**Tethered underwater inspection vehicle**

**Who needs it**
- Contractors who inspect platforms, hulls, wind foundations and pipelines, and now send divers or hire large work vehicles.
- They buy and get service from regional dealers with a bench and hand tools.

**What it does**
- Flies on a tether from a small boat and sends back pictures of the structure.
- Moves independently in all directions and holds any attitude against a wall or under a hull.

**Targets**
- Depth: 350 m in sea water, IP68.
- Makes way against a 3 knot current.
- Runs without a break in water up to 25 °C.
- Two live 4K views at once: straight ahead, and down in front of the nose.
- At least 10,000 lumens of its own light.
- Carries 15 kg of tools underneath. The tools are neutral in water.
- Comes up by itself if power or data is lost, at any depth in the sea.
- Mass in air: 23 kg, for two people to handle over a rail.
- Size: within 900 mm long, 700 mm wide and 400 mm high. Stands on its own feet on deck.
- A dealer can change a thruster without opening the dry electronics.

**Must fit**
- Surface supply: 400 V DC, 3 kW, with data on the power line.

**Environment**
- Salt water, silt, knocks against steel and concrete, loose lines, rinsing with a hose.

**Volume and maker**
- 100 a year, built to order.
- The maker has a machine shop, an assembly bench and a test tank. It buys from the usual suppliers: sheet metal, welding, tube bending, castings, forgings, extrusions, plastic and rubber moulding, composites, printing, coatings, electronics and subsea connectors.

The designer's answer:

**What the sea asks for**

At 350 m the pressure is 1,025 × 9.81 × 350 = 3.5 MPa. That decides the dry space, the shaft seals and the foam. For the current I allow 0.13 m² of frontal area at a drag coefficient of 0.7: at 3 knots (1.54 m/s) the drag is ½ × 1,025 × 0.7 × 0.13 × 1.54² = 111 N, before the tether's share. The third load is the lift by the handle with tools on.

**Six motions from six propellers**

Four level thrusters and two upright ones side by side give no pitch. Eight give everything, but two more pods add nearly 2 kg to a mass budget that is already tight. Six are enough if they are aimed well. Two large ones push fore and aft and steer. Four small ones stand at the corners, about 25° off upright. The front pair leans its ducts inboard and the rear pair outboard. If both pairs leaned the same way, a sideways push of any strength would bring roll with it.

The main motor gives 1.5 N m at 3,400 rpm, or 534 W. An ideal 111 mm disc makes (2 × 1,025 × 0.0097 × 534²)^⅓ = 178 N from that, and I count on 150 N. The corner motor gives 0.45 N m, 160 W and an ideal 69 N on 89 mm, of which I count on 60 N. The pair of mains, toed 11.5°, thus has 294 N at rest and, by estimate, 190 N under way. The corners give 4 × 60 × 0.91 = 218 N up or down. Peak torques of 3.5 and 1.1 N m are kept for reversing. All six drive directly, so there is no gearbox to seal.

A dry pod would put the full 3.5 MPa on a rotating lip seal, which ordinary seals do not bear. So each pod is filled with oil. A rolling diaphragm under the nose cap, pushed by a spring, keeps the oil slightly above sea pressure. The barrels are turned 6061 and the shafts 316. The propellers are investment cast in A356.

Each pod sits on a level tube with its lead inside, so no cable hangs where it can snag. The main arm is 20 × 2 mm: 150 N × 106 mm to its block, over a section modulus of 464 mm³, is 34 MPa. The corner ducts are moulded in PA6-GF30, since 400 a year of one ribbed shape justify a mould. The 200 main nozzles are plain rings, turned from HDPE. Welded 316 tube guards stand outside both. Under a hard knock they give, and then bear on the duct.

**Keeping one tube dry**

The power and control electronics go into one 6061 tube, 160 mm across and 330 long. A plain 2.5 mm wall, unsupported over the 292 mm between the caps, would buckle at about 3.2 MPa by the usual short-cylinder formula, which is too little. By the same formula a plain 5.5 mm wall buckles only above 20 MPa, but it is 0.65 kg heavier. I bore six thin bays of 2.5 mm and leave the full 5.5 mm under the seals, the cradles and the heat shoes. The longest bay is then 58 mm, and the hoop stress in it is 3.52 × 80 / 2.5 = 113 MPa, against a yield of about 275, and the tube bears about a third of its buckling pressure. Each cap has two 3 mm O-rings.

**Heat with no fan**

The converter loses about 150 W. Its case has 0.044 m² of surface; in still air at 10 W/m²K it would run over 300 K hot. A fan would only stir the same air. So the chassis is a sled on four aluminium shoes. It slides in 2 mm high and is set down. Sealed M6 screws from outside then draw each shoe onto the wall over graphite foil. The floats stand 4 mm clear of the tube, and the sea rises through that gap.

With every motor at its rating the 48 V rail carries about 50 A, which is 2.4 kW, or 2.55 kW with the converter's loss. The controller caps the drives at 56 A in total, so a peak in one is taken from the others. With about 4 A for the rest and the converter's loss that draws slightly over 3 kW, before the tether's share. So the cap has to come down to 2 × 14 + 4 × 4.5 = 46 A, what the six take at their rating; that isn't in the model yet.

**A deck that carries everything**

I could hang arms and legs on the tube itself, but then a hull service would take the whole vehicle apart. Instead a 6 mm laser-cut 6061 deck carries everything, and the tube lies in two cradles under straps. Angle stringers stiffen the deck's narrow rails. A milled spine on the straps takes the handle. With tools the lift is (26.35 + 15) × 9.81 = 406 N. All of it on the handle's rear foot, between the straps, puts 406 × 119 / 195 = 248 N on the front strap. Beside the spine's front slot, 53 mm from there, that gives 248 × 53 / 180 = 73 MPa.

The fairing floods freely and bears no pressure. Its two 3 mm HDPE shells are rotomoulded and routed, because 100 a year do not carry injection tools 570 mm long. The nose cowl and bezel are printed in PA12.

**Coming up with the power off**

Five rigid closed-cell foam blocks fill the fairing: 11.8 litres at 300 kg/m³ lift 11.8 × (1.025 − 0.300) = 8.6 kg. The foam crushes at 6.7 MPa, 1.9 times the working pressure. Packing foam is lighter but would collapse. Steel trim plates under the cradles, six as a rule and up to six on each, take up the scatter between vehicles. The weight acts only about 4 mm below the buoyancy, so the thrusters can hold any attitude. The price is a weak righting moment, about 1 N m.

**Eyes, leads and building order**

One camera looks level and one 34° down, each behind 6 mm toughened glass in a common milled housing. Two lamps have a 6,000 lumen LED each. I buy the motors, drives, converter, cameras, sonar, Doppler log and all connectors. Every wet lead, apart from the earth leads, is moulded to what it serves and ends in a keyed plug on a solid-pin socket in an end cap. The deck carries zinc anodes and is bonded to the hull, the cradles and the spine.

Pods are closed, pumped down and filled first. The wired sled goes into the tube, the caps close it, and it is vacuum-tested on the bench. Then come deck, cradles, hull, straps, camera head, spine and arms. Lower floats and lower shell follow, then the lamps, the upper foam, the upper shell, the handle, cowl and bezel, and last the trim plates.

**Against the brief**

- 350 m and IP68: to be tested, at 4.4 MPa. Besides the tube I watch the end caps, whose 12 mm plates bear up to 1.25 × 3.5 × (74.5 / 12)² = 169 MPa before the ports weaken them, and the lamp glass, at 1.2 × 3.5 × 22.1² / 6² = 57 MPa. What the ports add has to be worked out first, and may call for thicker plates.
- All directions, any attitude: met by the layout; one corner pod alone rolls it with 60 × 0.91 × 0.18 = 9.8 N m, against the 1 N m that rights it. The thrust figures are to be tested.
- 3 knots: to be tested; 190 N estimated against 111 N plus the tether. The tether's drag has to be worked out before release; 79 N is left for it.
- Continuous running at 25 °C: to be tested. I estimate 55 °C at the converter and 70 °C at the computer.
- Two 4K views: to be tested. Both cameras are there, but two live streams have to pass the power-line modem.
- 10,000 lumens: to be tested. The LEDs give 12,000, which leaves 17% for the glass and reflector.
- 15 kg of tools: met for tools that are neutral in water: in air they hang 37 N on each leg, and the spine bears the lift at 73 MPa of its 275. As dead weight they would take 147 N of the 218 N of vertical thrust.
- Comes up by itself: to be tested. I estimate 0.28 kg of reserve at the surface, but only 0.05 to 0.16 kg at 350 m, where the foam is squeezed. The tether's weight in water still has to be set against that; if too little is left, a trim plate must come off.
- 23 kg: missed. I estimate 26.35 kg ready to dive; deep-rated foam and oil-filled pods are part of the price of the depth. So the buyer has to answer before release: may each of the two people at the rail take 13.2 kg instead of 11.5? If not, about 2.7 kg of aluminium has to go, along with the 0.7 kg of foam that floats it, and hull, deck and pods have to be worked out again for strength. The model doesn't have this lighter build: it still has all the aluminium and foam.
- Size: met in length and height, at about 805 × 698 × 332 mm, and it stands on four legs. The width isn't sure: 1 mm a side has to cover bends, welds and arms, so the main guards must come further in.
- 400 V, 3 kW: met at the vehicle at rated thrust: 46 A for the drives and about 4 A for the rest make 2.4 kW, or 2.55 kW with the converter's loss. Missed in peaks, where 60 A make 2.88 kW, or 3.03 kW with that loss, until the cap is lowered to 46 A. That doesn't count what the tether itself loses, which has to be checked before release against the 0.45 kW then left: at 7.5 A it may have 8 Ω, there and back. If it has more, the cap has to go lower, at the cost of thrust.
- Thruster change: met. The bezel, cowl, handle, upper shell and the foam over the lead come off, the pod leaves with its lead, and the hull stays shut.
- 100 a year: the processes suit it; not costed.
- Salt, silt, knocks, loose lines, rinsing: to be tested. The corner ducts have no grille behind the propeller; whether lines call for one has to be settled before release.

Two limits remain. In fresh water the trim plates come off, and the vehicle still needs a 0.3 kg float on the tool skid for the same reserve. And the electronics cannot be drawn out in place: the hull has to be unplugged and lifted from its cradles.

design.py (build123d, millimetres) builds the pieces and their assembly, and ends with product, the parts list, where each made piece names the folder of its shop programs. Its other words: bodies: what moves as one, the first standing still; joins: how the copies of a body hold; joints: a tree, each at 0 in the pose drawn; cables: drawn only; order: each copy with the way it comes from, and how far; show: about six seconds of the product at work; yearly: how many are made in a year; spec: the ratings, loads, sizes and flows of such a product; drives: what moves each axis; tools: tool points with their payload; balances: it walks, flies, swims or balances. Part 1 of 4:

FILE: design.py
"""Six-thruster tethered inspection ROV, 350 m class. The nose points to -y, and it stands on its four legs."""
import math
from collections import defaultdict, namedtuple
from functools import cache
from types import SimpleNamespace

from build123d import *


# ---------------------------------------------------------------- shared features
PITCH = {2.5: 0.45, 3: 0.5, 4: 0.7, 5: 0.8, 6: 1, 8: 1.25, 10: 1.5, 12: 1.75, 14: 2, 16: 2}  # ISO metric coarse
TAP_DRILL = {2.5: 2.05, 3: 2.5, 4: 3.3, 5: 4.2, 6: 5, 8: 6.8, 10: 8.5, 12: 10.2, 14: 12, 16: 14}
CLEAR = {2.5: 2.8, 3: 3.4, 4: 4.5, 5: 5.5, 6: 6.6}
SINK_M3, SINK_M4 = 6.8, 9  # ISO 10642
PRESS = 0.02  # a dowel's hole is reamed this much under size
X, Y, Z = Vector(1, 0, 0), Vector(0, 1, 0), Vector(0, 0, 1)
SIDES = (1, -1)
UP = (Align.CENTER, Align.CENTER, Align.MIN)
Bore = namedtuple("Bore", "at along d depth kind sink", defaults=("", 0))  # kind: "tap" (blind), "tap through", "ream" or "flat" (bottom); sink: a countersink's diameter


def polar(r, angle, z=0):
    return Vector(r * math.cos(math.radians(angle)), r * math.sin(math.radians(angle)), z)


def round_about(count, first=0):
    return [first + 360 * k / count for k in range(count)]


def corners(x, y):
    return [(a * x, b * y) for a in SIDES for b in SIDES]


def slab(x0, x1, y0, y1, z0, z1):
    return Solid.make_box(abs(x1 - x0), y1 - y0, z1 - z0, Plane((min(x0, x1), y0, z0)))


def rod(d, length, at, along=Z):
    return Solid.make_cylinder(d / 2, length, Plane(at, z_dir=along))


def drill_depth(hole):
    """A blind thread is drilled three pitches deeper."""
    return hole.depth + (3 * PITCH[hole.d] if hole.kind == "tap" else 0)


def drill(holes):
    """Cuts these holes into the part that is being built."""
    tools = []
    for h in holes:
        tools.append(rod(h.d, h.depth, h.at, h.along))
        if h.kind == "tap":
            tools.append(rod(TAP_DRILL[h.d], drill_depth(h), h.at, h.along))
        if h.sink:
            tools.append(Solid.make_cone(h.sink / 2, h.d / 2, (h.sink - h.d) / 2, Plane(h.at, z_dir=h.along)))
    add(tools, mode=Mode.SUBTRACT)


def outline(points):
    """A closed face through (u, v) points; (u, v, radius) is reached on an arc, which turns left if the radius is positive."""
    edges = []
    for a, b in zip(points, [*points[1:], points[0]]):
        p, q = Vector(*a[:2]), Vector(*b[:2])
        if len(b) > 2:
            chord = q - p
            rise = math.copysign(abs(b[2]) - math.sqrt(max(b[2] ** 2 - chord.length ** 2 / 4, 0)), b[2])
            edges.append(Edge.make_three_point_arc(p, (p + q) / 2 + chord.normalized().cross(Z) * rise, q))
        elif (q - p).length > 1e-6:
            edges.append(Edge.make_line(p, q))
    face = Face(Wire(edges))
    return face if face.normal_at().Z > 0 else -face


def both_sides(half):
    return [*half, *((-p[0], p[1]) for p in reversed(half))]


def turned(outside, inside=(), holes=()):
    """A piece turned about z from its outer and inner (radius, z) profiles, both with z rising, and then drilled."""
    with BuildPart() as piece:
        with BuildSketch(Plane.XZ) as section:
            add(outline([(0, outside[0][1]), *outside, (0, outside[-1][1])]))
            if inside:
                add(outline([(0, inside[0][1]), *inside, (0, inside[-1][1])]), mode=Mode.SUBTRACT)
        revolve(section.sketch.faces(), Axis.Z)
        if holes:
            drill(holes)
    return piece.part


def groove(r, floor, z, width):
    return [(r, z), (floor, z), (floor, z + width), (r, z + width)]


def relief(pitch):
    return 2 if pitch < 1.5 else 2.5


def threaded_end(d, pitch, root, tip):
    """Profile of a male thread from the shoulder at root to its tip, with relief and chamfer."""
    way, core = math.copysign(1, tip - root), d / 2 - 0.75 * pitch
    points = [(core, root), (core, root + way * relief(pitch)), (d / 2, root + way * relief(pitch)), (d / 2, tip - way * 0.7 * pitch), (d / 2 - 0.7 * pitch, tip)]
    return points if way > 0 else points[::-1]


# ---------------------------------------------------------------- fairing
SEAM_Y, SEAM_Z, SEAM_GAP = 92, 181, 0.6  # seams: cowl to shells, upper to lower shell
STERN_Y = 662
SHELL_WALL, COWL_WALL = 3, 3
# station y, ridge height, half width of the crown, hollow of the roof, chine x and z, waist x, bilge x and z, half width of the keel, keel height, blend at the chines
HULL = [
    (-20, 221, 20, 0, 45, 213, 52, 42, 117, 14, 108, 30),
    (11, 235, 24, -3, 66, 221, 70, 54, 113, 20, 103, 34),
    (48, 249, 30, 0, 96, 222, 89, 65, 107, 28, 96, 22),
    (92, 265, 35, 3, 130, 221, 120, 101, 108, 40, 90, 15),
    (140, 277, 36, 5, 153, 227, 139, 127, 108, 58, 87, 15),
    (205, 287, 35, 7, 168, 235, 153, 151, 110, 100, 82, 15),
    (280, 295, 32, 8, 183, 245, 168, 177, 119, 112, 80, 15),
    (350, 298, 28, 8, 197, 251, 181, 198, 129, 116, 80, 15),
    (402, 300, 25, 7, 203, 252, 187, 209, 134, 118, 81, 15),
    (440, 301, 22, 5, 193, 249, 182, 207, 133, 116, 82, 15),
    (482, 299, 19, 5, 156, 243, 154, 173, 130, 92, 85, 15),
    (530, 294, 17, 7, 113, 236, 113, 126, 127, 58, 92, 16),
    (585, 289, 16, 9, 86, 227, 87, 95, 127, 36, 102, 18),
    (626, 284, 14, 9, 75, 217, 77, 86, 129, 30, 112, 18),
    (652, 262, 14, 7, 70, 210, 73, 81, 132, 28, 118, 18),
    (700, 196, 14, 4, 60, 190, 66, 71, 140, 24, 130, 16)]


def hull_row(y):
    """The sizes of the section at y, on a smooth curve through the stations."""
    k = min(max(sum(r[0] <= y for r in HULL) - 1, 0), len(HULL) - 2)

    def rate(i):
        a, m, b = HULL[max(i - 1, 0)], HULL[i], HULL[min(i + 1, len(HULL) - 1)]
        if a is m or b is m:
            return [(v - u) / (b[0] - a[0]) for u, v in zip(a, b)]
        h0, h1 = m[0] - a[0], b[0] - m[0]
        return [((w - u) / h0 * h1 + (v - w) / h1 * h0) / (h0 + h1) for u, w, v in zip(a, m, b)]

    h = HULL[k + 1][0] - HULL[k][0]
    t = (y - HULL[k][0]) / h
    return [(1 + 2 * t) * (1 - t) ** 2 * a + t * (1 - t) ** 2 * h * p + t * t * (3 - 2 * t) * b + t * t * (t - 1) * h * q
            for a, b, p, q in zip(HULL[k], HULL[k + 1], rate(k), rate(k + 1))]


def hull_points(y, between=1):
    """Points round the section at y, from the ridge over the +x side: crown, roof, chine, hollow waist, bilge, belly."""
    _, top, crown, hollow, cx, cz, wx, bx, bz, keel, bottom, blend = hull_row(y)
    eave, chine, waist, bilge, foot = complex(crown, top), complex(cx, cz), complex(wx, (cz + bz) / 2), complex(bx, bz), complex(keel, bottom)
    roof = (eave + chine) / 2 - 1j * hollow

    def near(a, b):
        return a + (b - a) * math.tanh(blend / abs(b - a) / 0.9) * 0.9

    side = [eave, roof, near(chine, roof), chine, near(chine, waist), waist, near(bilge, waist), bilge, near(bilge, foot), foot]
    frame = [1j * top, *side, 1j * bottom, *(-p.conjugate() for p in reversed(side))]
    out = []
    for i in range(len(frame)):
        a, b, c, d = (frame[(i + j) % len(frame)] for j in (-1, 0, 1, 2))
        for t in (j / between for j in range(between)):
            out.append((a * (1 - t) ** 3 + b * (3 * t ** 3 - 6 * t * t + 4) + c * (-3 * t ** 3 + 3 * t * t + 3 * t + 1) + d * t ** 3) / 6)
    return out


def hull_inside(y, depth, between=3):
    """The section at y, moved in square to the skin by depth."""
    here, fore, aft = (hull_points(y + d, between) for d in (0, -1, 1))
    out = []
    for i, p in enumerate(here):
        along = here[(i + 1) % len(here)] - here[i - 1]
        inward = -1j * along / abs(along)
        lean = ((aft[i] - fore[i]) / 2 * inward.conjugate()).real
        out.append(p + inward * depth * math.hypot(1, lean))
    return out


@cache
def hull(y0, y1, depth=0):
    """The fairing as a solid from y0 to y1, or the room that lies depth under its skin."""
    count = max(round((y1 - y0) / 18), 6)
    skin = Solid.make_loft([hull_section(y0 + (y1 - y0) * k / count, depth) for k in range(count + 1)])
    return skin if skin.volume > 0 else Solid(skin.wrapped.Reversed())


def hull_section(y, depth=0):
    ring = hull_inside(y, depth, 2) if depth else hull_points(y)
    keel = len(ring) // 2
    ring = ring[keel:] + ring[:keel + 1]
    level = Vector(ring[1].real, 0, 0)
    return Wire([Edge.make_spline([(p.real, y, p.imag) for p in ring], [level, level], parameters=list(range(len(ring))), scale=False)])


# ---------------------------------------------------------------- thrusters
# Each is drawn along z, from the centre of the nose towards the duct; x points away from the arm.
CORNER = SimpleNamespace(
    name="Corner", pod=43, tip=-21.5, dome=0, cap_end=8, ring_end=19, neck=90, neck_end=106, neck_d=29, spigot=25, spigot_from=106, tail=113,
    screws=4, clocks=round_about(8, 22.5), screw=2.5, screw_r=19.25, screw_seat=1, screw_length=25, slot=5,
    stub=18, stub_z=0, stub_lean=10, stub_seat=19.4, stub_length=17, stub_turn=45, stub_seam=8, stub_grip=8,
    well=22, well_floor=-12, bead=31, oil_room=27, oil_floor=21, oil_hole=2.5, oil_r=12, oil_ports=[(21.5, 45, 14, 9), (21.5, 225, 14, 9)],  # compensator
    stator=34, stack=(56, 88), end_turns=3.5, rotor=19.6, rotor_bore=10, chamber=31.5, chamber_end=93.5, pilot=26, pilot_end=93.5,  # motor
    carrier_end=27, carrier_hub=20, cord=1.5, cord_floor=31.5, front_seat=37,
    shaft=8, bearing=16, bearing_w=5, inner_ring=10.6, passage=13, rear_seat=95.5, clip_d=16.8, seal_w=5,
    cable=6, bush=9, bush_z=47.5, bush_turn=180, tail_screw=2.5, tail_r=10.25, tail_length=10, hub_end=116, key_z=51, key_turns=(0,),
    prop=89, prop_hub=26, prop_z=(120, 146), prop_pitch=75, blade=(18, 3.6), pin=3, pin_length=16, cone_end=170, nut=6, shaft_end=179,
    core=1.2, core_turn=(4, 0),  # phase cores of 0.5 mm2
    rated=0.45, peak=1.1)
MAIN = SimpleNamespace(
    name="Main", pod=61, tip=-30, dome=-8, cap_end=14, ring_end=20, neck=112, neck_end=150, neck_d=44, spigot=36, spigot_from=160, tail=172,
    screws=6, clocks=round_about(6), screw=3, screw_r=27.75, screw_seat=7, screw_length=20, slot=6,
    stub=22, stub_z=-10, stub_lean=0, stub_seat=23, stub_length=20, stub_turn=30, stub_seam=0, stub_grip=7,
    well=32, well_floor=-16, bead=47, oil_room=40, oil_floor=19.5, oil_hole=3, oil_r=16, oil_ports=[(30.5, 150, 31, 6.5), (30, 150, 118, 12)],  # compensator
    stator=50, stack=(34, 78), end_turns=5, rotor=29.6, rotor_bore=13, chamber=46.5, chamber_end=112, pilot=38, pilot_end=140,  # motor
    carrier_end=28, carrier_hub=0, cord=2, cord_floor=47, front_seat=22,
    shaft=10, bearing=22, bearing_w=6, inner_ring=13.8, passage=19, rear_seat=150, clip_d=23, seal_w=7,
    cable=8, bush=11, bush_z=89, bush_turn=150, tail_screw=3, tail_r=14.5, tail_length=12, hub_end=176, key_z=89, key_turns=(0, -60),
    prop=111, prop_hub=36, prop_z=(181, 209), prop_pitch=88, blade=(23, 4.6), pin=4, pin_length=22, cone_end=224, nut=8, shaft_end=235,
    core=2.2, core_turn=(5.5, 1.8),  # phase cores of 1.5 mm2
    rated=1.5, peak=3.5)
RPM = 3400
STUB_THREAD, OIL_PLUG, OIL_PLUG_SUNK = 6, 5, 0.2
KEY_PIN, KEY_LENGTH, KEY_DEPTH = 3, 6, 2.5  # a pin in the barrel locates and clocks the pod between the halves of its clamp
PILOT, BEAD_SQUEEZED, BEAD_FREE = 1, 1.6, 2  # the cap's pilot squeezes the diaphragm's rim
# Compensator, drawn as filled. The piston can go 6 towards the nose (1.9 and 4.1 cm3, for 31 and 109 cm3 of oil that warms by 50 K) and 10 or 12.5 to the
# carrier's floor (3.1 and 8.5 cm3 of reserve). Over that stroke the spring keeps the oil 0.49 to 0.18 bar (corner) and 0.21 to 0.06 bar (main) above the sea.
# The spring stands in the sea, so it is of 316 and lightly stressed: 0.6 N/mm, 355 MPa as filled and 470 with warm oil.
SPRING_WIRE, SPRING_D, SPRING_FITTED, SPRING_FREE, SPRING_SEAT, SPRING_COILS = 1, 12, 23, 42, 2, 11
PISTON_GAP, PISTON_SKIRT, ROLL_DEPTH, MEMBRANE = 2.2, 13, 8, 0.5
BOND = 0.04  # glue line on the diameter
BLADES, CENTRE = 3, 2  # CENTRE: depth of the shaft's 60 degree centre holes


def barrel_outside(t):
    r, s = t.pod / 2, t.spigot / 2
    straight = [(t.neck_d / 2, t.spigot_from)] if t.spigot_from > t.neck_end else []
    return [(r - 0.3, t.ring_end), (r, t.ring_end + 0.3), (r, t.neck), (t.neck_d / 2, t.neck_end, 40 if t is CORNER else 160), *straight,
            (s, t.spigot_from), (s, t.tail - 0.5), (s - 0.5, t.tail)]


def barrel_motor_bore(t):
    r = (t.stator + BOND) / 2
    return [(r + 0.4, t.ring_end), (r, t.ring_end + 1), (r, t.stack[1]), (t.chamber / 2, t.stack[1]), (t.chamber / 2, t.chamber_end),
            (t.pilot / 2, t.chamber_end), (t.pilot / 2, t.pilot_end), (t.passage / 2, t.pilot_end)]


def clip_z(t):
    return t.rear_seat + 2 * t.bearing_w


def oil_ports(t):
    """Fill and bleed port (radius, angle, z, depth), in a corner pod's carrier and in a main pod's barrel."""
    return [Bore(polar(r, a, z), polar(-1, a), OIL_PLUG, depth, "tap through") for r, a, z, depth in t.oil_ports]


def barrel_holes(t):
    grip = t.screw_seat + t.screw_length - t.ring_end + 1
    return ([Bore(polar(t.screw_r, a, t.ring_end), Z, t.screw, grip, "tap") for a in t.clocks]
            + [Bore(polar(t.tail_r, a, t.tail), -Z, t.tail_screw, t.tail_length - (t.hub_end - t.tail) + 1, "tap") for a in round_about(3)]
            + [Bore(polar(t.pod / 2, t.bush_turn, t.bush_z), polar(-1, t.bush_turn), t.bush, (t.pod - t.chamber) / 2 + 2)]
            + [Bore(polar(t.pod / 2, a, t.key_z), polar(-1, a), KEY_PIN - PRESS, KEY_DEPTH + 0.1, "ream") for a in t.key_turns] + oil_ports(t) * (t is MAIN))


def barrel_bearing_bore(t):
    """Seat of two ball bearings, their snap ring and the lip seal."""
    r = t.bearing / 2
    return [(t.passage / 2, t.rear_seat), (r, t.rear_seat), *groove(r, t.clip_d / 2, clip_z(t), 1.1), (r, t.tail - 0.6), (r + 0.25, t.tail)]


def make_barrel(t):
    return turned(barrel_outside(t), [*barrel_motor_bore(t), *barrel_bearing_bore(t)], barrel_holes(t))


def cord_groove(t):
    """Start and width of the O-ring groove in the carrier's spigot."""
    return t.ring_end + 2.5, round(1.4 * t.cord, 1)


def carrier_outside(t):
    r, s = t.pod / 2, (t.stator - 0.02) / 2
    end = t.front_seat + t.bearing_w
    hub = [(t.carrier_hub / 2, t.carrier_end), (t.carrier_hub / 2, end - 0.5), (t.carrier_hub / 2 - 0.5, end)] if t.carrier_hub else []
    return [(r - 0.3, t.cap_end), (r, t.cap_end + 0.3), (r, t.ring_end - 0.3), (r - 0.3, t.ring_end), (s, t.ring_end),
            *groove(s, t.cord_floor / 2, *cord_groove(t)), (s, t.carrier_end - 1), (s - 0.5, t.carrier_end), *hub]


def carrier_inside(t):
    b, floor, end = t.bead / 2 + 0.05, t.cap_end + PILOT + BEAD_SQUEEZED, t.front_seat + t.bearing_w
    seat, bottom = (t.bearing + BOND) / 2, t.front_seat - 0.3  # the front bearing finds its own depth, in retaining compound
    return [(b + 0.3, t.cap_end), (b, t.cap_end + 0.3), (b, floor), (t.oil_room / 2, floor), (t.oil_room / 2, t.oil_floor), (t.passage / 2, t.oil_floor),
            (t.passage / 2, bottom), (seat, bottom), (seat, end - 0.4), (seat + 0.3, end)]


def carrier_holes(t):
    return ([Bore(polar(t.screw_r, a, t.cap_end), Z, CLEAR[t.screw], t.ring_end - t.cap_end + 0.5) for a in round_about(t.screws)]
            + [Bore(polar(t.oil_r, a, t.oil_floor), Z, t.oil_hole, t.carrier_end - t.oil_floor + 0.5) for a in round_about(2, 90)] + oil_ports(t) * (t is CORNER))


def make_carrier(t):
    return turned(carrier_outside(t), carrier_inside(t), carrier_holes(t))


def dome_radius(t):
    height = t.dome - t.tip
    return (height ** 2 + (t.pod / 2) ** 2) / (2 * height)


def nose_outside(t):
    r, b = t.pod / 2, t.bead / 2
    return [(0, t.tip), (r, t.dome, dome_radius(t)), (r, t.cap_end - 0.3), (r - 0.3, t.cap_end), (b, t.cap_end), (b, t.cap_end + PILOT - 0.3), (b - 0.3, t.cap_end + PILOT)]


def nose_inside(t):
    seat = SPRING_D / 2 + 0.25
    return [(seat, t.well_floor - SPRING_SEAT), (seat, t.well_floor), (t.well / 2, t.well_floor), (t.well / 2, t.cap_end + PILOT - 0.5), (t.well / 2 + 0.5, t.cap_end + PILOT)]


def stub_seat(t):
    way = polar(math.cos(math.radians(t.stub_lean)), t.stub_turn, -math.sin(math.radians(t.stub_lean)))
    return Plane(Z * t.stub_z + way * t.stub_seat, x_dir=way.cross(way.cross(-Z)), z_dir=way)


def nose_holes(t):
    """For the screws; and from the slot across from the stub into the spring's well, so that rinsing water runs through it and drains"""
    wall = t.screw_r - t.slot / 2
    return [*(Bore(polar(t.screw_r, a, t.screw_seat), Z, CLEAR[t.screw], t.cap_end - t.screw_seat + 0.5) for a in round_about(t.screws)),
            Bore(polar(wall + 0.5, 180, t.well_floor + 4), X, 3, wall - t.well / 2 + 1.5)]


def sea_port(t):
    return Bore(stub_seat(t).origin, -stub_seat(t).z_dir, STUB_THREAD, t.stub_seat - t.well / 2 + 3, "tap through")


def make_nose_cap(t):
    with BuildPart() as cap:
        add(turned(nose_outside(t), nose_inside(t)))
        with BuildSketch(Plane.XY.offset(t.screw_seat)):
            with PolarLocations(t.screw_r + t.slot / 2, t.screws):
                SlotCenterToCenter(t.slot, t.slot)
        extrude(amount=t.tip - t.screw_seat, mode=Mode.SUBTRACT)
        add(rod(t.stub + 0.5, 12, stub_seat(t).origin, stub_seat(t).z_dir), mode=Mode.SUBTRACT)
        drill([*nose_holes(t), sea_port(t)])
    return cap.part


def stub_outside(t):
    r = t.stub / 2
    seam = groove(r, r - 0.2, t.stub_seam, 0.5) if t.stub_seam else []
    return [*threaded_end(STUB_THREAD, PITCH[STUB_THREAD], 0, -t.stub_grip), (r, 0), *seam, (r, t.stub_length - 0.5), (r - 0.5, t.stub_length)]


def stub_holes(t):
    """The sea reaches the diaphragm through a small cross hole"""
    return [Bore((0, 0, -t.stub_grip), Z, 2.5, t.stub_grip + 6), Bore((t.stub / 2, 0, 3), -X, 2, t.stub / 2)]


def make_stub(t):
    return turned(stub_outside(t), holes=stub_holes(t))


def pin_z(t):
    return t.prop_z[0] + 1 + t.pin / 2


def shaft_outside(t):
    r, b, start, rotor = t.shaft / 2, t.rotor_bore / 2, t.front_seat - 0.5, t.stack[0] - 1
    thread = threaded_end(t.nut, PITCH[t.nut], t.cone_end - 3, t.shaft_end)
    return [(r - 0.4, start), (r, start + 0.4), (r, t.front_seat + t.bearing_w), (b, t.front_seat + t.bearing_w), (b, rotor - 3), (b + 1, rotor - 3), (b + 1, rotor),
            (b, rotor), (b, t.rear_seat - 0.3), (b - 0.3, t.rear_seat), (r, t.rear_seat), (r, t.cone_end - 5), (r - 0.7, t.cone_end - 3), *thread]


def shaft_holes(t):
    return [Bore((t.shaft / 2, 0, pin_z(t)), -X, t.pin - PRESS, t.shaft + 1, "ream")]


def make_shaft(t):
    with BuildPart() as shaft:
        add(turned(shaft_outside(t), holes=shaft_holes(t)))
        add([Solid.make_cone(CENTRE / math.sqrt(3), 0, CENTRE, Plane((0, 0, z), z_dir=way)) for z, way in ((t.front_seat - 0.5, Z), (t.shaft_end, -Z))], mode=Mode.SUBTRACT)
    return shaft.part


def blade_rows(t, hand):
    """Radius, half width, half rise and thickness of a blade's sections."""
    width, thick = t.blade
    root, tip, height = t.prop_hub / 2 * 0.6, t.prop / 2 + 0.5, (t.prop_z[1] - t.prop_z[0]) / 2 - 3.5
    rows = []
    for f, w, k in ((0, 0.42, 1.5), (0.25, 0.66, 1.25), (0.5, 0.93, 0.95), (0.75, 1, 0.72), (1, 0.62, 0.55)):
        r = root + (tip - root) * f
        rows.append((r, width * w, hand * min(width * w * t.prop_pitch / (2 * math.pi * r), height), thick * k))
    return rows


def propeller_casting(t, hand):
    (z0, z1), edge, r = t.prop_z, 0.7, t.prop_hub / 2
    with BuildPart() as blade:
        for x, w, h, thick in blade_rows(t, hand):
            with BuildSketch(Plane.YZ.offset(x)):
                with BuildLine():
                    mid = (z0 + z1) / 2
                    Spline((-w, mid - h + edge), (0, mid + thick / 2), (w, mid + h + edge))
                    Line((w, mid + h + edge), (w, mid + h - edge))
                    Spline((w, mid + h - edge), (0, mid - thick / 2), (-w, mid - h - edge))
                    Line((-w, mid - h - edge), (-w, mid - h + edge))
                make_face()
        loft()
        add(rod(t.prop, z1 - z0, (0, 0, z0)).rotate(Axis.Z, 180), mode=Mode.INTERSECT)
    with BuildPart() as prop:
        add(turned([(r - 0.8, z0), (r, z0 + 0.8), (r, z1)]).rotate(Axis.Z, 60))
        with PolarLocations(0, BLADES):
            add(blade.part)
        fillet(prop.edges().filter_by(lambda e: abs(math.hypot((e @ 0.5).X, (e @ 0.5).Y) - r) < 0.01 and all(z0 + 1 < (e @ k).Z < z1 - 0.5 for k in (0, 1))), 1)
        with BuildSketch(Plane.XY.offset(z0)):
            SlotOverall(t.pin_length + t.pin, t.pin + 0.3)
        extrude(amount=t.pin + 1, mode=Mode.SUBTRACT)
    return prop.part


def make_propeller(t, hand):
    with BuildPart() as prop:
        add(propeller_casting(t, hand))
        drill(propeller_holes(t))
    return prop.part


def propeller_holes(t):
    return [Bore((0, 0, t.prop_z[1]), -Z, t.shaft + 0.05, t.prop_z[1] - t.prop_z[0] + 1, "ream")]


def cone_outside(t):
    return [(t.prop_hub / 2, t.prop_z[1]), (t.prop_hub / 2, t.prop_z[1] + 5), (t.nut + 0.5, t.cone_end, 60)]


def cone_inside(t):
    r = t.shaft / 2 + 0.05
    return [(r, t.prop_z[1]), (r, t.cone_end)]


def make_cone(t):
    return turned(cone_outside(t), cone_inside(t))


def make_spring():
    return turned([(SPRING_D / 2, 0), (SPRING_D / 2, SPRING_FITTED)], [(SPRING_D / 2 - SPRING_WIRE, 0), (SPRING_D / 2 - SPRING_WIRE, SPRING_FITTED)])


# corner duct
DUCT_Z, DUCT_D, DUCT_BORE, DUCT_WIDEST, STRUTS, STRUT_RING = (113, 165), 99, 92, 150, 7, 33
STRUT_ROOT, STRUT_TIP = (CORNER.neck_d / 2 - 1, 112), (DUCT_BORE / 2 + 1, 118)  # radius, z of the struts' middle line


def strut_z(r):
    (r0, z0), (r1, z1) = STRUT_ROOT, STRUT_TIP
    return z0 + (z1 - z0) * (r - r0) / (r1 - r0)


def make_corner_duct():
    t, (z0, z1), r, b = CORNER, DUCT_Z, DUCT_D / 2, DUCT_BORE / 2
    with BuildPart() as duct:
        with BuildSketch(Plane.XZ):
            add(outline([(b + 0.6, z0), (r - 1, z0), (r, DUCT_WIDEST, 1400), (r - 0.5, z1), (b + 1.2, z1), (b + 0.4, z1 - 14), (b, strut_z(b))]))
            hub = t.neck_d / 2
            add(outline([(t.spigot / 2 + 0.5, t.spigot_from + 0.3), (hub, t.spigot_from + 0.3), (hub + 0.1, strut_z(hub + 0.1)), (hub, t.hub_end), (t.shaft / 2 + 1, t.hub_end),
                         (t.shaft / 2 + 1, t.tail), (t.spigot / 2 + 0.05, t.tail), (t.spigot / 2 + 0.12, t.spigot_from + 1)]))
        revolve(axis=Axis.Z)
        with BuildPart(mode=Mode.PRIVATE) as strut:
            for x, z in (STRUT_ROOT, STRUT_TIP):
                with BuildSketch(Plane.YZ.offset(x)):
                    add(outline(both_sides([(0.5, z - 3.6), (1.1, z - 2.4), (1.3, z), (1.1, z + 2.4), (0.5, z + 3.6)])))
            loft()
        with PolarLocations(0, STRUTS, 10):
            add(strut.part)
        with Locations((0, 0, strut_z(STRUT_RING))):
            Torus(STRUT_RING, 1.8)
        drill([Bore(polar(t.tail_r, a, t.tail), Z, CLEAR[t.tail_screw], 4) for a in round_about(3)])
    return duct.part


# main nozzle, its spider and grilles
NOZZLE_Z, NOZZLE_D, NOZZLE_BORE, NOZZLE_EXIT = (156, 235), 133, 114, 119
SPIDER_Z, SPIDER_ARM = 164, 6
NOZZLE_SCREWS = {  # z, angles, radius of the head, lean of the axis, screw; the countersunk heads lie under the skin, the cap heads stand on the taper
    "spider": (170, round_about(4), 65.9, 0, ("ISO10642", 3, 16)),
    "grille": (217, round_about(4), 61.7, 0, ("ISO10642", 3, 10)),
    "proud": (217, round_about(4, 45), 62.75, 8.7, ("ISO4762", 3, 12))}
GRILLE_T, GRILLE_SCREW_R, GRILLE_BAR, GRILLE_RINGS, GRILLE_EYE = 2, 41, 2.5, (24.5, 35.5, 47), (53, 7, 3)  # eye: radius, size, hole
REAR_GRILLE_Z, INSERT = (228, 231), (4.6, 5.7)  # the M3 inserts are melted into 4 mm holes, which are drawn as they are afterwards


def nozzle_outside():
    (z0, z1), r = NOZZLE_Z, NOZZLE_D / 2
    return [(r - 4, z0), (r, z0 + 4, 4), (r, z0 + 16), (NOZZLE_EXIT / 2, z1, 330)]


def nozzle_inside():
    (z0, z1), b = NOZZLE_Z, NOZZLE_BORE / 2
    return [(b + 4.5, z0), (b, z0 + 8, -10), (b, z1 - 0.5), (b + 0.5, z1)]


def nozzle_seats(*rows):
    """Where the heads of these rows of screws bear; z points outward."""
    return [Plane(polar(r, a, z), z_dir=polar(1, a, math.tan(math.radians(lean)))) for z, angles, r, lean, _ in map(NOZZLE_SCREWS.get, rows) for a in angles]


def nozzle_holes():
    return [*(Bore(seat.offset(3).origin, -seat.z_dir, CLEAR[3], 13, sink=SINK_M3 + 6) for seat in nozzle_seats("spider", "grille")),
            *(Bore(seat.offset(1).origin, -seat.z_dir, CLEAR[3], 8) for seat in nozzle_seats("proud"))]


def make_nozzle():
    with BuildPart() as nozzle:
        add(turned(nozzle_outside(), nozzle_inside()).rotate(Axis.Z, 20))
        drill(nozzle_holes())
    return nozzle.part


def spider_plan():
    with BuildSketch() as plan:
        Circle(MAIN.neck_d / 2)
        Rectangle(NOZZLE_BORE + 2, SPIDER_ARM)
        Rectangle(SPIDER_ARM, NOZZLE_BORE + 2)
        fillet([v for v in plan.vertices() if math.hypot(v.X, v.Y) < MAIN.neck_d / 2 + 1 and min(abs(v.X), abs(v.Y)) > 1], 4.5)
        Circle(NOZZLE_BORE / 2 - 0.05, mode=Mode.INTERSECT)
    return plan.sketch


def spider_holes():
    t, (z, angles, *_) = MAIN, NOZZLE_SCREWS["spider"]
    return ([Bore(polar(t.tail_r, a, t.tail), Z, CLEAR[t.tail_screw], 5) for a in round_about(3)] + [Bore((0, 0, t.tail), Z, t.shaft + 3, 5)]
            + [Bore(polar(GRILLE_SCREW_R, a, SPIDER_Z), Z, 3, 7, "tap") for a in angles]
            + [Bore(polar(NOZZLE_BORE / 2, a, z), polar(-1, a), 3, 8, "tap") for a in angles])


def make_spider():
    t = MAIN
    with BuildPart() as spider:
        extrude(Pos(0, 0, SPIDER_Z) * spider_plan(), t.hub_end - SPIDER_Z, Z)
        add(rod(t.neck_d, SPIDER_Z - t.spigot_from, (0, 0, t.spigot_from + 0.5)))
        add(rod(t.spigot + 0.1, t.tail - t.spigot_from, (0, 0, t.spigot_from)), mode=Mode.SUBTRACT)
        drill(spider_holes())
    return spider.part


def lattice(rings, spokes):
    """Rings at the given radii, tied by staggered spokes."""
    with BuildSketch() as mesh:
        for r in reversed(rings):
            Circle(r + GRILLE_BAR / 2)
            Circle(r - GRILLE_BAR / 2, mode=Mode.SUBTRACT)
        for k, (a, b, count) in enumerate(zip(rings, rings[1:], spokes)):
            with PolarLocations((a + b) / 2, count, 180 / count * (k % 2 == 0)):
                Rectangle(b - a, GRILLE_BAR)
    return mesh.sketch


def make_front_grille():
    with BuildPart() as grille:
        with BuildSketch():
            add(lattice(GRILLE_RINGS, (12, 16)))
            with PolarLocations(GRILLE_SCREW_R, 4):
                Rectangle(12, 8)
                Circle(CLEAR[3] / 2, mode=Mode.SUBTRACT)
            r, eye, hole = GRILLE_EYE
            with PolarLocations((GRILLE_RINGS[-1] + r) / 2, 4, 45):
                Rectangle(r - GRILLE_RINGS[-1], eye)
            with PolarLocations(r, 4, 45):
                Circle(eye / 2)
                Circle(hole / 2, mode=Mode.SUBTRACT)
        extrude(amount=GRILLE_T)
    return grille.part


def rear_grille_holes():
    seats = [seat.offset(NOZZLE_BORE / 2 - math.hypot(seat.origin.X, seat.origin.Y)) for seat in nozzle_seats("grille", "proud")]
    return [Bore(seat.offset(0.3).origin, -seat.z_dir, INSERT[0], INSERT[1] + 4) for seat in seats]


def make_rear_grille():
    (z0, z1), r, lug = REAR_GRILLE_Z, NOZZLE_BORE / 2 - 0.1, NOZZLE_SCREWS["grille"][0] - 6
    with BuildPart() as grille:
        extrude(Pos(0, 0, z0) * lattice((13, 24, 35, 46, r - GRILLE_BAR / 2), (6, 12, 18, 18)), z1 - z0, Z)
        with BuildSketch(Plane.XY.offset(lug)):
            with PolarLocations(r - 3.5, len(rear_grille_holes())):
                Rectangle(9, 9)
            Circle(r, mode=Mode.INTERSECT)
        extrude(amount=z1 - lug)
        drill(rear_grille_holes())
    return grille.part


# corner clamp: two halves that grip the pod and the arm; turned end for end on the rear thrusters
CLAMP_Z, CLAMP_LENGTH, CLAMP_D, CLAMP_GAP, CLAMP_BAND = CORNER.key_z, 40, 48, 0.8, (14, 0.5)  # band: width, height
ARM_SLOPE, ARM_SHIFT = 22, 10  # the arm meets the pod's axis this far from the clamp's middle
ARM_D, ARM_WALL, ARM_START, SLEEVE_D, SLEEVE_END = 18, 2, 30, 24, 59
EAR_AT, EAR_OUT, EAR_D, EAR_T, SET_SCREWS, SET_PAD = 53, 16.5, 10, 7, (42, 52), 13
SET_SCREW, DOG, DOG_HOLE = (4, 5), (2.5, 1.25), 2.6  # ISO 4028 M4 x 5: its dog keys the arm, and its shoulder is tightened on the arm's wall
FIN_X, FIN_T, FIN_SCREWS = 32, 4, (-12, 12)
SLEEVE = Plane((0, 0, -ARM_SHIFT), x_dir=(-math.cos(math.radians(ARM_SLOPE)), 0, math.sin(math.radians(ARM_SLOPE))), z_dir=Y)  # x along the arm, z across the split


def clamp_holes(tapped):
    ears = [Bore(SLEEVE.from_local_coords((EAR_AT, s * EAR_OUT, EAR_T)), -Y, 3 if tapped else CLEAR[3], EAR_T + 0.5, "tap through" * tapped) for s in SIDES]
    return (ears + [Bore(SLEEVE.from_local_coords((u, 0, SET_PAD)), -Y, 4, 6, "tap through") for u in SET_SCREWS]
            + [Bore((FIN_X, FIN_T, z), -Y, CLEAR[3], 5) for z in FIN_SCREWS])


def clamp_bores():
    return [rod(CORNER.pod, 3 * CLAMP_LENGTH, (0, 0, -1.5 * CLAMP_LENGTH)), rod(ARM_D - 2, ARM_START, SLEEVE.origin, SLEEVE.x_dir),
            rod(ARM_D, SLEEVE_END, SLEEVE.from_local_coords((ARM_START, 0, 0)), SLEEVE.x_dir), rod(KEY_PIN + 0.1, CORNER.pod / 2 + KEY_LENGTH - 2, (0, 0, 0), X)]


def clamp_casting():
    r, h, band, rise = CLAMP_D / 2, CLAMP_LENGTH / 2, CLAMP_BAND[0] / 2, CLAMP_BAND[1]
    with BuildPart() as half:
        add(turned([(r - 0.8, -h), (r, -h + 0.8), (r, -band - rise), (r + rise, -band), (r + rise, band), (r, band + rise), (r, h - 0.8), (r - 0.8, h)]).rotate(Axis.Z, -90))
        add(Plane(SLEEVE.origin, x_dir=-Y, z_dir=SLEEVE.x_dir) * turned([(SLEEVE_D / 2 + 3, 18), (SLEEVE_D / 2 + 3, 26), (SLEEVE_D / 2, 33), (SLEEVE_D / 2, SLEEVE_END)]))
        with BuildSketch(SLEEVE):
            with Locations((EAR_AT, 0)):
                SlotCenterToCenter(2 * EAR_OUT, EAR_D, rotation=90)
        extrude(amount=EAR_T)
        with BuildSketch(SLEEVE):
            with Locations((sum(SET_SCREWS) / 2 - 1, 0)):
                RectangleRounded(22, 9, 2)
        extrude(amount=SET_PAD)
        with BuildSketch(Plane.XZ):
            with Locations((FIN_X - 4, 0)):
                RectangleRounded(18, CLAMP_LENGTH - 4, 3)
        extrude(amount=-FIN_T)
        add(slab(-99, 99, -99, CLAMP_GAP / 2, -99, 99), mode=Mode.SUBTRACT)
        add(clamp_bores(), mode=Mode.SUBTRACT)
    return half.part


def make_clamp_half(tapped):
    with BuildPart() as half:
        add(clamp_casting())
        drill(clamp_holes(tapped))
        if tapped:
            mirror(about=Plane.XZ, mode=Mode.REPLACE)
    return half.part


# main collar: the pod and its lead are laid into the lower half, which has the arm's sleeve, and the cap closes over them
COLLAR_Z, COLLAR_LENGTH, COLLAR_D, COLLAR_GAP = MAIN.key_z, 40, 68, 1
MAIN_ARM_D, MAIN_ARM_DROP, MAIN_ARM_START, MAIN_SLEEVE_D, MAIN_SLEEVE_END, MAIN_SET_AT = 20, 15, 32, 28, 52, 46
LUG_X, LUG_T, LUG_LENGTH, LUG_SCREWS, INNER_LUG_SCREW = 39, 8.5, 48, (-11, 11), 19.5


def collar_holes(sleeve):
    """The inner lug of the lower half is tapped."""
    return ([Bore((LUG_X, LUG_T, z), -Y, CLEAR[3], LUG_T) for z in LUG_SCREWS]
            + [Bore((-LUG_X, LUG_T, s * INNER_LUG_SCREW), -Y, 3 if sleeve else CLEAR[3], LUG_T, "tap through" * sleeve) for s in SIDES]
            + [Bore((-MAIN_SET_AT, MAIN_ARM_DROP, s * MAIN_SLEEVE_D / 2), -s * Z, 4, 6, "tap through") for s in SIDES if sleeve])


def collar_keyway():
    """In the outer lug's face, for the barrel's pin."""
    with BuildSketch(Plane((MAIN.pod / 2, 0, 0), x_dir=X, z_dir=Y)) as way:
        RectangleRounded(2 * KEY_LENGTH, KEY_PIN + 0.1, 1.4)
    return way.sketch


def collar_sleeve_bores():
    mouth = (-MAIN_SLEEVE_END, MAIN_ARM_DROP, 0)
    return [Bore(mouth, X, MAIN_ARM_D - 2 * ARM_WALL, MAIN_SLEEVE_END - 14), Bore(mouth, X, MAIN_ARM_D + 0.05, MAIN_SLEEVE_END - MAIN_ARM_START, "flat")]


def collar_casting(sleeve):
    r, h = COLLAR_D / 2, COLLAR_LENGTH / 2
    with BuildPart() as collar:
        add(turned([(r - 1, -h), (r, -h + 1), (r, h - 1), (r - 1, h)]))
        Box(2 * LUG_X + 10, 2 * LUG_T, LUG_LENGTH)
        if sleeve:
            add(rod(MAIN_SLEEVE_D, MAIN_SLEEVE_END - 18, (-18, MAIN_ARM_DROP, 0), -X))
        Cylinder(MAIN.pod / 2, 2 * LUG_LENGTH, mode=Mode.SUBTRACT)
        add(slab(-99, 99, -99, COLLAR_GAP / 2, -99, 99), mode=Mode.SUBTRACT)
    return collar.part


def make_collar(sleeve):
    with BuildPart() as collar:
        add(collar_casting(sleeve))
        extrude(collar_keyway(), KEY_PIN / 2 + 0.05, Y, mode=Mode.SUBTRACT)
        drill([*collar_sleeve_bores() * sleeve, *collar_holes(sleeve)])
    return collar.part


# guards: a bent tube, TIG welded to flat plates that seal its ends; under a hard knock it gives, and then bears on the duct
GUARD_PLATE_W, GUARD_WALL = 9, 1
CORNER_GUARD = SimpleNamespace(d=5, bend=12, half=[(FIN_X, 6.5, 70), (FIN_X, 6.5, 83), (53, 25, 107), (58.5, 27, 169)])
MAIN_GUARD = SimpleNamespace(d=6, bend=13, half=[(LUG_X, 11.5, 117), (LUG_X, 11.5, 127), (69, 25, 152), (69, 25, 230), (50, 25, 250)])  # one tube, with a pad for each lap joint
BUMPER_D, BUMPER_LENGTH, BUMPER_SLIT = 14, 36, 2


def guard_points(g):
    flip = (1, -1, 1) if g is CORNER_GUARD else (-1, 1, 1)
    return [Vector(p) for p in (*g.half, *(tuple(a * b for a, b in zip(p, flip)) for p in reversed(g.half)))]


def make_guard(g):
    points = guard_points(g)
    with BuildPart() as guard:
        with BuildLine() as path:
            FilletPolyline(*points, radius=g.bend)
        with BuildSketch(Plane(points[0], z_dir=Z)):
            Circle(g.d / 2)
            Circle(g.d / 2 - GUARD_WALL, mode=Mode.SUBTRACT)
        sweep(path=path.wire())
    return guard.part


GUARD_TIPS = {"corner": (22, 2 * FIN_T), "long": (61.5, 2 * LUG_T)}  # a bolt and a spacer tie the round tips of two plates: place along the pod, and the spacer's length
SPACER = (3.2, 6)
GUARD_PLATES = {  # thickness, ends and holes along the pod
    "corner": (CORNER_GUARD.d, (GUARD_TIPS["corner"][0], CORNER_GUARD.half[0][2]), [GUARD_TIPS["corner"][0], *(CLAMP_Z + z for z in FIN_SCREWS)]),
    "long": (MAIN_GUARD.d, (GUARD_TIPS["long"][0], MAIN_GUARD.half[0][2]), [GUARD_TIPS["long"][0], *(COLLAR_Z + z for z in LUG_SCREWS)]),
    "short": (MAIN_GUARD.d, (COLLAR_Z + 14.5, MAIN_GUARD.half[0][2]), [COLLAR_Z + INNER_LUG_SCREW]),
    "lap": (3, (200, 222), [211])}


def guard_plate_holes(kind):
    t, _, holes = GUARD_PLATES[kind]
    return [Bore((0, y, t), -Z, CLEAR[3], t + 1) for y in holes]


def make_guard_plate(kind):
    t, (y0, y1), _ = GUARD_PLATES[kind]
    with BuildPart() as plate:
        with BuildSketch():
            with Locations((0, (y0 + y1) / 2)):
                RectangleRounded(GUARD_PLATE_W, y1 - y0, 1.5)
            if kind in GUARD_TIPS:
                with Locations((0, y0 + 2)):
                    SlotCenterToCenter(4, GUARD_PLATE_W, rotation=90)
        extrude(amount=t)
        drill(guard_plate_holes(kind))
    return plate.part


def make_bumper():
    r, b, h = BUMPER_D / 2, CORNER_GUARD.d / 2, BUMPER_LENGTH / 2
    with BuildPart() as bumper:
        add(turned([(r - 1.5, -h), (r, 0, 109), (r - 1.5, h, 109)], [(b, -h), (b, h)]))
        add(slab(-r - 1, 0, -BUMPER_SLIT / 2, BUMPER_SLIT / 2, -h, h), mode=Mode.SUBTRACT)
    return bumper.part


# arms: level tubes that carry the cables, each keyed by a pin in its block and by the set screws of its sleeve
TWIST = 12  # of the corner thrusters about their arms
ARMS = {"front": (ARM_D, ARM_START, 165), "rear": (ARM_D, ARM_START, 122), "main": (MAIN_ARM_D, MAIN_ARM_START, 118)}  # diameter, start, middle of its block
BLOCK_LENGTH = 24


def arm_end(kind):
    return ARMS[kind][2] + BLOCK_LENGTH / 2 + 2


def arm_holes(kind):
    """A corner arm has a key hole for either side of the vehicle, which sets the thruster's twist."""
    (d, _, block), keys, spots = ARMS[kind], *(([0], [MAIN_SET_AT]) if kind == "main" else ([TWIST, 180 - TWIST], SET_SCREWS))
    return ([Bore(polar(d / 2, a, block), polar(-1, a), KEY_PIN + 0.1, ARM_WALL + 1) for a in keys]
            + [Bore((0, s * d / 2, z), -s * Y, DOG_HOLE, ARM_WALL + 1) for z in spots for s in SIDES])


def make_arm(kind):
    d, start, _ = ARMS[kind]
    end = arm_end(kind)
    return turned([(d / 2, start), (d / 2, end)], [(d / 2 - ARM_WALL, start), (d / 2 - ARM_WALL, end)], arm_holes(kind))


# ---------------------------------------------------------------- where the thrusters stand (right-hand side)
ARM_Z = 165
FRONT_HUB, FRONT_SWEEP = (212, -1), -37  # where the arm meets the pod's axis
REAR_HUB, REAR_SWEEP = (180, 585), 11
MAIN_NOSE, MAIN_TOE = (233, 176, 216), 11.5
MAIN_ARM_Z = MAIN_NOSE[2] - MAIN_ARM_DROP


def sided(v, side):
    v = Vector(v)
    return Vector(side * v.X, v.Y, v.Z)


def station(kind, side):
    """The pod's plane, the start of its arm on the pod's axis (below it on a main thruster), and the arm's way towards the hull."""
    if kind == "main":
        out, along = polar(1, -MAIN_TOE), polar(1, 90 - MAIN_TOE)
        nose = Vector(MAIN_NOSE)
        hub, inward = nose + along * COLLAR_Z - Z * MAIN_ARM_DROP, -out
    else:
        (x, y), sweep_, flip = (FRONT_HUB, FRONT_SWEEP, 1) if kind == "front" else (REAR_HUB, REAR_SWEEP, -1)
        arm, slope, twist = polar(1, sweep_), math.radians(flip * ARM_SLOPE), math.radians(TWIST)
        down = -Z * math.cos(twist) - polar(1, sweep_ + 90) * math.sin(twist)
        along, out = down * math.cos(slope) - arm * math.sin(slope), arm * math.cos(slope) + down * math.sin(slope)
        hub, inward = Vector(x, y, ARM_Z), -arm
        nose = hub - along * (CLAMP_Z - flip * ARM_SHIFT)
    return Plane(sided(nose, side), x_dir=sided(out, side), z_dir=sided(along, side)), sided(hub, side), sided(inward, side)


# ---------------------------------------------------------------- frame
DECK_Z, DECK_T = 151, 6
DECK_UNDER = DECK_Z - DECK_T
TUBE_Z, TUBE_D, TUBE_WALL, TUBE_Y = 185, 160, 5.5, (160, 490)
SADDLES_Y, SADDLE_T, SADDLE_BOLT_X, SADDLE_HALF, SADDLE_GAP = (256, 451), 10, 103, 113, 1
CRADLE_FOOT, CRADLE_NECK, BELLY_SCREW_X, STRAP_TOP, SPINE_SCREW_X = 98, 79, 32, 273, 9
POST_X, POST_Y, POST_TOP, HORN_TOP, POST_D = 76, 138, 245, 262, 10
CABLE_LANE, LANE_LOW_Y = (93, 221), 212  # the main thrusters' leads run forward here, over the strap's ears, and are then level with their plugs
LEGS, LEG_D, FOOT_D, FOOT_H, LEG_BORE_TOP, SKID_THREAD = [(120, 203), (132, 470)], 18, 20, 58, 118, 16
BLOCK_H, BLOCK_GAP, BLOCK_BOLT = ARM_Z - DECK_Z, 0.8, 16
FLOAT_SCREWS = {"bow": [(107, 136)], "upper": [(107, 180), (107, 400)], "lower": [(SADDLE_BOLT_X, 228), (SADDLE_BOLT_X, 384)]}
# A stringer under each rail carries the bow back to both cradles: 45 N of thrust stress it to 26 MPa, and lifting by a front thruster (130 N) to 75.
STRINGER, STRINGER_X, STRINGER_Y, STRINGER_SCREWS = (20, 30, 2), 89, (138, 474), (144, 161, 356, 468)  # its holes are symmetric, so it fits either side
BOND_CAP, BOND_DECK, BOND_SPINE = (56, 195), (74, 530), (-12, 512)  # the outer bonding leads' ends: x and z on the rear cap, either side; x and y on the deck and under the spine

# Up to six trim plates hang on two studs under each cradle. The studs stand in blind holes, so nothing can reach the hull, however many plates are on.
TRIM, TRIM_STUD_X, TRIM_STUD, TRIM_STUD_GRIP, TRIM_SEAT, TRIM_PLATES = (40, 80, 3), 12, 30, 6, 94, (2, 4)  # plates under the front and the rear cradle
LAMP_X, LAMP_Y, LAMP_Z, LAMP_LENGTH, LAMP_POST_T, LAMP_POST_SCREWS = 87, 17, 88, 109, 10, (-1, 9)
CAMERA_BACK, STERN_T = 66, 8
STERN_FACE = STERN_Y - 2 - STERN_T
ANGLE_W, ANGLE_LEG, ANGLE_T, ANGLE_HOLE, ANGLE_FOOT_X, ANGLE_WALL_X = 68, 27, 4, 19, 27, 24
SONAR_Y, SONAR_SCREW, DVL_Y, DVL_SCREW, ANODE, ANODE_SIZE = 118, (11, 110), 592, 22, (32, 608), (30, 10)

DECK_WINDOWS = [(0, 89, 36, 22), *((s * 45, 90, 16, 20) for s in SIDES)]  # x, y, width, length


def block_plane(kind, side):
    """On the arm's axis in the middle of its block: z along the arm, y up."""
    _, hub, inward = station(kind, side)
    return Plane(hub + inward * ARMS[kind][2], x_dir=Z.cross(inward), z_dir=inward)


def block_bolts(kind, side):
    return [block_plane(kind, side).from_local_coords((s * BLOCK_BOLT, 0, 0)) for s in SIDES]


def deck_holes():
    clear, tapped = [], [(*BOND_DECK, 4)]
    for s in SIDES:
        clear += [(p.X, p.Y, 5) for kind in ARMS for p in block_bolts(kind, s)] + [(s * SADDLE_BOLT_X, y, 5) for y in SADDLES_Y] + [(s * x, y, 6) for x, y in LEGS]
        clear += [(s * (LAMP_X + dx), LAMP_Y + LAMP_LENGTH + LAMP_POST_T / 2, 4) for dx in LAMP_POST_SCREWS] + [(s * SONAR_SCREW[0], SONAR_SCREW[1], 4), (s * DVL_SCREW, DVL_Y, 4)]
        tapped += [(s * x, y, 4) for x, y in (*(p for spots in FLOAT_SCREWS.values() for p in spots), ANODE)]
        tapped += [(s * SADDLE_BOLT_X, y, 5) for y in STRINGER_SCREWS]
        tapped += [(s * ANGLE_FOOT_X, y, 4) for y in (CAMERA_BACK + ANGLE_HOLE, STERN_FACE - ANGLE_HOLE)]
    return ([Bore((x, y, DECK_T), -Z, CLEAR[d], DECK_T + 1) for x, y, d in clear] + [Bore((x, y, DECK_T), -Z, d, DECK_T + 1, "tap through") for x, y, d in tapped]
            + [Bore((s * POST_X, POST_Y, 0), Z, CLEAR[4], DECK_T + 1, sink=SINK_M4) for s in SIDES])


def deck_outline():
    return outline(both_sides([(46, CAMERA_BACK + 0.5), (76, 72), (106, 106), (115, 150), (134, 196), (134, 212), (114, 236), (114, 250), (146, 260), (154, 308), (114, 322),
                               (114, 436), (145, 462), (145, 478), (96, 510), (80, 548), (72, 588), (46, 622), (46, STERN_FACE - 0.5)]))


def deck_plan():
    with BuildSketch() as plan:
        add(deck_outline())
        add(outline(both_sides([(18, 122), (22, 112), (52, 112), (62, 128), (62, 146), (CRADLE_NECK + 5, 149), (CRADLE_NECK + 5, 326), (STRINGER_X + 1, 340), (STRINGER_X + 1, 420), (CRADLE_NECK + 5, 434),
                                (CRADLE_NECK + 5, 494), (58, 526), (36, 536), (26, 574), (14, 580), (14, 636)])), mode=Mode.SUBTRACT)
        fillet(plan.vertices(), 5)
        for x, y, *size in DECK_WINDOWS:
            with Locations((x, y)):
                RectangleRounded(*size, 5, mode=Mode.SUBTRACT)
    return plan.sketch


def make_deck():
    with BuildPart() as deck:
        extrude(deck_plan(), DECK_T, Z)
        drill(deck_holes())
    return deck.part


def stringer_holes():
    middle = sum(STRINGER_Y) / 2
    sizes = {y - middle: 5 for y in (*STRINGER_SCREWS, *SADDLES_Y)} | {y - middle: 4 for _, y in FLOAT_SCREWS["lower"]}
    return [Bore((SADDLE_BOLT_X - STRINGER_X, 0, z), Y, CLEAR[d], STRINGER[2] + 1) for z, d in sizes.items()]


def make_stringer():
    """An angle along z, with its flange on y = 0."""
    w, h, t = STRINGER
    return plate_of(outline([(0, 0), (w, 0), (w, t), (t, t), (t, h), (0, h)]), STRINGER_Y[1] - STRINGER_Y[0], stringer_holes())


def trim_holes():
    return [Bore((s * TRIM_STUD_X, 0, TRIM[2]), -Z, CLEAR[4], TRIM[2] + 1) for s in SIDES]


def make_trim_plate():
    with BuildPart() as plate:
        with BuildSketch():
            RectangleRounded(*TRIM[:2], 4)
        extrude(amount=TRIM[2])
        drill(trim_holes())
    return plate.part


def plate_of(plan, thickness, holes):
    """A drilled plate about z = 0."""
    with BuildPart() as plate:
        extrude(plan, thickness / 2, Z, both=True)
        drill(holes)
    return plate.part


def saddle_plan(half, windows):
    """A plate across the tube, drawn flat with the tube's axis at its origin. Windows: x, z, width, height."""
    with BuildSketch() as plan:
        add(outline(both_sides([(x, z - TUBE_Z) for x, z in half])))
        fillet([v for v in plan.vertices() if abs(v.Y) > SADDLE_GAP], 4.5)
        Circle(TUBE_D / 2, mode=Mode.SUBTRACT)
        for x, z, *size in windows:
            with Locations(*((s * x, z - TUBE_Z) for s in SIDES)):
                RectangleRounded(*size, 4.5, mode=Mode.SUBTRACT)
    return plan.sketch


def cradle_holes():
    return ([Bore((s * SADDLE_BOLT_X, z - TUBE_Z, 0), way, 5, 12.5, "tap") for s in SIDES for z, way in ((TUBE_Z, -Y), (DECK_Z, Y))]
            + [Bore((s * BELLY_SCREW_X, CRADLE_FOOT - TUBE_Z, 0), Y, 4, 9, "tap") for s in SIDES]
            + [Bore((s * TRIM_STUD_X, TRIM_SEAT - TUBE_Z, 0), Y, 4, TRIM_STUD_GRIP + 1.2, "tap") for s in SIDES])


def cradle_plan():
    return saddle_plan([(18, TRIM_SEAT), (23, CRADLE_FOOT), (39, CRADLE_FOOT), (49, 112), (CRADLE_NECK, 141), (CRADLE_NECK, DECK_Z), (SADDLE_HALF, DECK_Z), (SADDLE_HALF, TUBE_Z)],
                       [(91, 168, 11, 20)])


def make_cradle():
    return plate_of(cradle_plan(), SADDLE_T, cradle_holes())


STRAP_EAR = 214


def strap_holes():
    return ([Bore((s * SADDLE_BOLT_X, STRAP_EAR - TUBE_Z, 0), -Y, CLEAR[5], STRAP_EAR - TUBE_Z) for s in SIDES]
            + [Bore((s * POST_X, HORN_TOP - TUBE_Z, 0), -Y, 4, 10, "tap") for s in SIDES]
            + [Bore((s * SPINE_SCREW_X, STRAP_TOP - TUBE_Z, 0), -Y, 4, 10, "tap through") for s in SIDES])


def strap_plan():
    return saddle_plan([(SADDLE_HALF, TUBE_Z + SADDLE_GAP), (SADDLE_HALF, STRAP_EAR), (POST_X + 8, STRAP_EAR), (POST_X + 8, HORN_TOP), (POST_X - 8, HORN_TOP),
                        (POST_X - 8, 243), (54, 256), (19, STRAP_TOP)], [(91, 200, 11, 15)])


def make_strap():
    return plate_of(strap_plan(), SADDLE_T, strap_holes())


def block_holes(d, height):
    key = Bore((0, -d / 2 + 0.5, 0), -Y, KEY_PIN - PRESS, 10, "ream")
    if height > BLOCK_H:
        return [key, *(Bore((s * BLOCK_BOLT, y, 0), way, 5, 12.5, "tap") for s in SIDES for y, way in ((-BLOCK_GAP / 2, -Y), (-height, Y)))]
    return [key, *(Bore((s * BLOCK_BOLT, -BLOCK_GAP / 2, 0), -Y, CLEAR[5], height + 0.5) for s in SIDES)]


def block_plan(d, height):
    with BuildSketch() as plan:
        with Locations((0, -(height + BLOCK_GAP / 2) / 2)):
            Rectangle(2 * BLOCK_BOLT + 11, height - BLOCK_GAP / 2)
        Circle(d / 2, mode=Mode.SUBTRACT)
        if height > BLOCK_H:
            with Locations((0, 20.5 - height)):
                RectangleRounded(22, 29, 6, mode=Mode.SUBTRACT)
    return plan.sketch


def make_arm_block(d, height=BLOCK_H):
    """Half of a clamp for an arm of diameter d; a tall one is a pedestal."""
    return plate_of(block_plan(d, height), BLOCK_LENGTH, block_holes(d, height))


def leg_outside():
    return [(FOOT_D / 2 - 1.5, 0), (FOOT_D / 2, 1.5), (FOOT_D / 2, FOOT_H - 1), (LEG_D / 2, FOOT_H), (LEG_D / 2, DECK_UNDER - 0.5), (LEG_D / 2 - 0.5, DECK_UNDER)]


def leg_holes():
    """The sole's thread takes the tool skid; the leg is hollow, with a vent at the top of its bore"""
    return [Bore((0, 0, 0), Z, SKID_THREAD, 20, "tap"), Bore((0, 0, DECK_UNDER), -Z, 6, 16, "tap"),
            Bore((0, 0, 0), Z, TAP_DRILL[SKID_THREAD], LEG_BORE_TOP), Bore((LEG_D / 2, 0, LEG_BORE_TOP - 3), -X, 2, 4)]


def make_leg():
    return turned(leg_outside(), holes=leg_holes())


def post_outside():
    r, h = POST_D / 2, POST_TOP - DECK_Z
    return [(r - 0.3, 0), (r, 0.3), (r, h - 0.3), (r - 0.3, h)]


def post_holes():
    return [Bore((0, 0, POST_TOP - DECK_Z), -Z, 4, 11, "tap"), Bore((0, 0, 0), Z, 4, 11, "tap")]


def make_post():
    return turned(post_outside(), holes=post_holes())


def bent_angle(leg, foot, t):
    """Section of a sheet bent square with an inner radius of t: the leg along v, the foot along u."""
    return outline([(0, leg), (0, 2 * t), (2 * t, 0, 2 * t), (foot, 0), (foot, t), (2 * t, t), (t, 2 * t, -t), (t, leg)])


ANGLE_NOTCH = (24, 15)  # clears the camera's penetrator


def make_angle():
    with BuildPart() as angle:
        with BuildSketch(Plane.YZ):
            add(bent_angle(ANGLE_LEG, ANGLE_LEG, ANGLE_T))
        extrude(amount=ANGLE_W / 2, both=True)
        add(slab(-ANGLE_NOTCH[0] / 2, ANGLE_NOTCH[0] / 2, -1, 9, ANGLE_NOTCH[1], 40), mode=Mode.SUBTRACT)
        drill([h for s in SIDES for h in (Bore((s * ANGLE_FOOT_X, ANGLE_HOLE, 0), Z, CLEAR[4], ANGLE_T), Bore((s * ANGLE_WALL_X, 0, ANGLE_HOLE), Y, CLEAR[4], ANGLE_T))])
    return angle.part


# spine, handle and the fittings on top
SPINE_TOP, SPINE_PAD, SPINE_HALF, SPINE_Y = 280, 289, 17, (210, 566)
HANDLE_Y, HANDLE_Z, GRIP_D, HANDLE_LEG, HANDLE_BEND, HANDLE_FOOT, HANDLE_SCREW_X = (220, 332), 324, 16, 9, 18, (34, 17, 4), 11.5
PORT_X, PORT_Y, TETHER_Y, TETHER_FLANGE, TETHER_SCREW = 26, 360, 549, 32, 12.5
PAD = [(18, 323), (18, 347), (37, 347), (37, 373)]
SPINE_SLOTS, SPINE_SLOT_W = [(268, 316), (384, 440), (462, 528)], 14
PORT_THREAD, PORT_WALL, PAD_POCKET = 14, 5, (22, 30, 356)  # the pad is milled thin from below, under the ports and in a pocket (width, length, y) between them


def spine_holes():
    def down(x, y, z, d, kind=""):
        return Bore((x, y, z), -Z, d, z - STRAP_TOP + 1, kind)

    holes = [down(0, TETHER_Y, SPINE_TOP, 18.2), down(*BOND_SPINE, SPINE_TOP, 4, "tap through")]
    for s in SIDES:
        holes += [down(s * SPINE_SCREW_X, y, SPINE_TOP, CLEAR[4]) for y in SADDLES_Y] + [Bore((s * PORT_X, PORT_Y, SPINE_PAD), -Z, PORT_THREAD + 0.25, PORT_WALL + 1)]
        holes += [down(s * HANDLE_SCREW_X, y, z, 4, "tap through") for y, z in zip(HANDLE_Y, (SPINE_TOP, SPINE_PAD))]
        holes += [down(s * TETHER_SCREW, TETHER_Y + k * TETHER_SCREW, SPINE_TOP, 3, "tap through") for k in SIDES]
    return holes


def rounded_plan(half, r, grow=0):
    with BuildSketch() as plan:
        add(outline(both_sides(half)))
        fillet(plan.vertices(), r)
        if grow:
            offset(amount=grow)
    return plan.sketch


def spine_plan():
    with BuildSketch() as plan:
        add(rounded_plan([(SPINE_HALF + 1, SPINE_Y[0]), *PAD[1:], (SPINE_HALF, PAD[-1][1]), (SPINE_HALF, SPINE_Y[1])], 4.5))
        for y0, y1 in SPINE_SLOTS:
            with Locations((0, (y0 + y1) / 2)):
                SlotOverall(y1 - y0, SPINE_SLOT_W, rotation=90, mode=Mode.SUBTRACT)
    return plan.sketch


def spine_reliefs():
    with BuildSketch() as reliefs:
        with Locations((0, PAD_POCKET[2])):
            RectangleRounded(*PAD_POCKET[:2], 5)
        with Locations(*((s * (PORT_X + 10), PORT_Y) for s in SIDES)):
            RectangleRounded(40, 36, 5)
    return reliefs.sketch
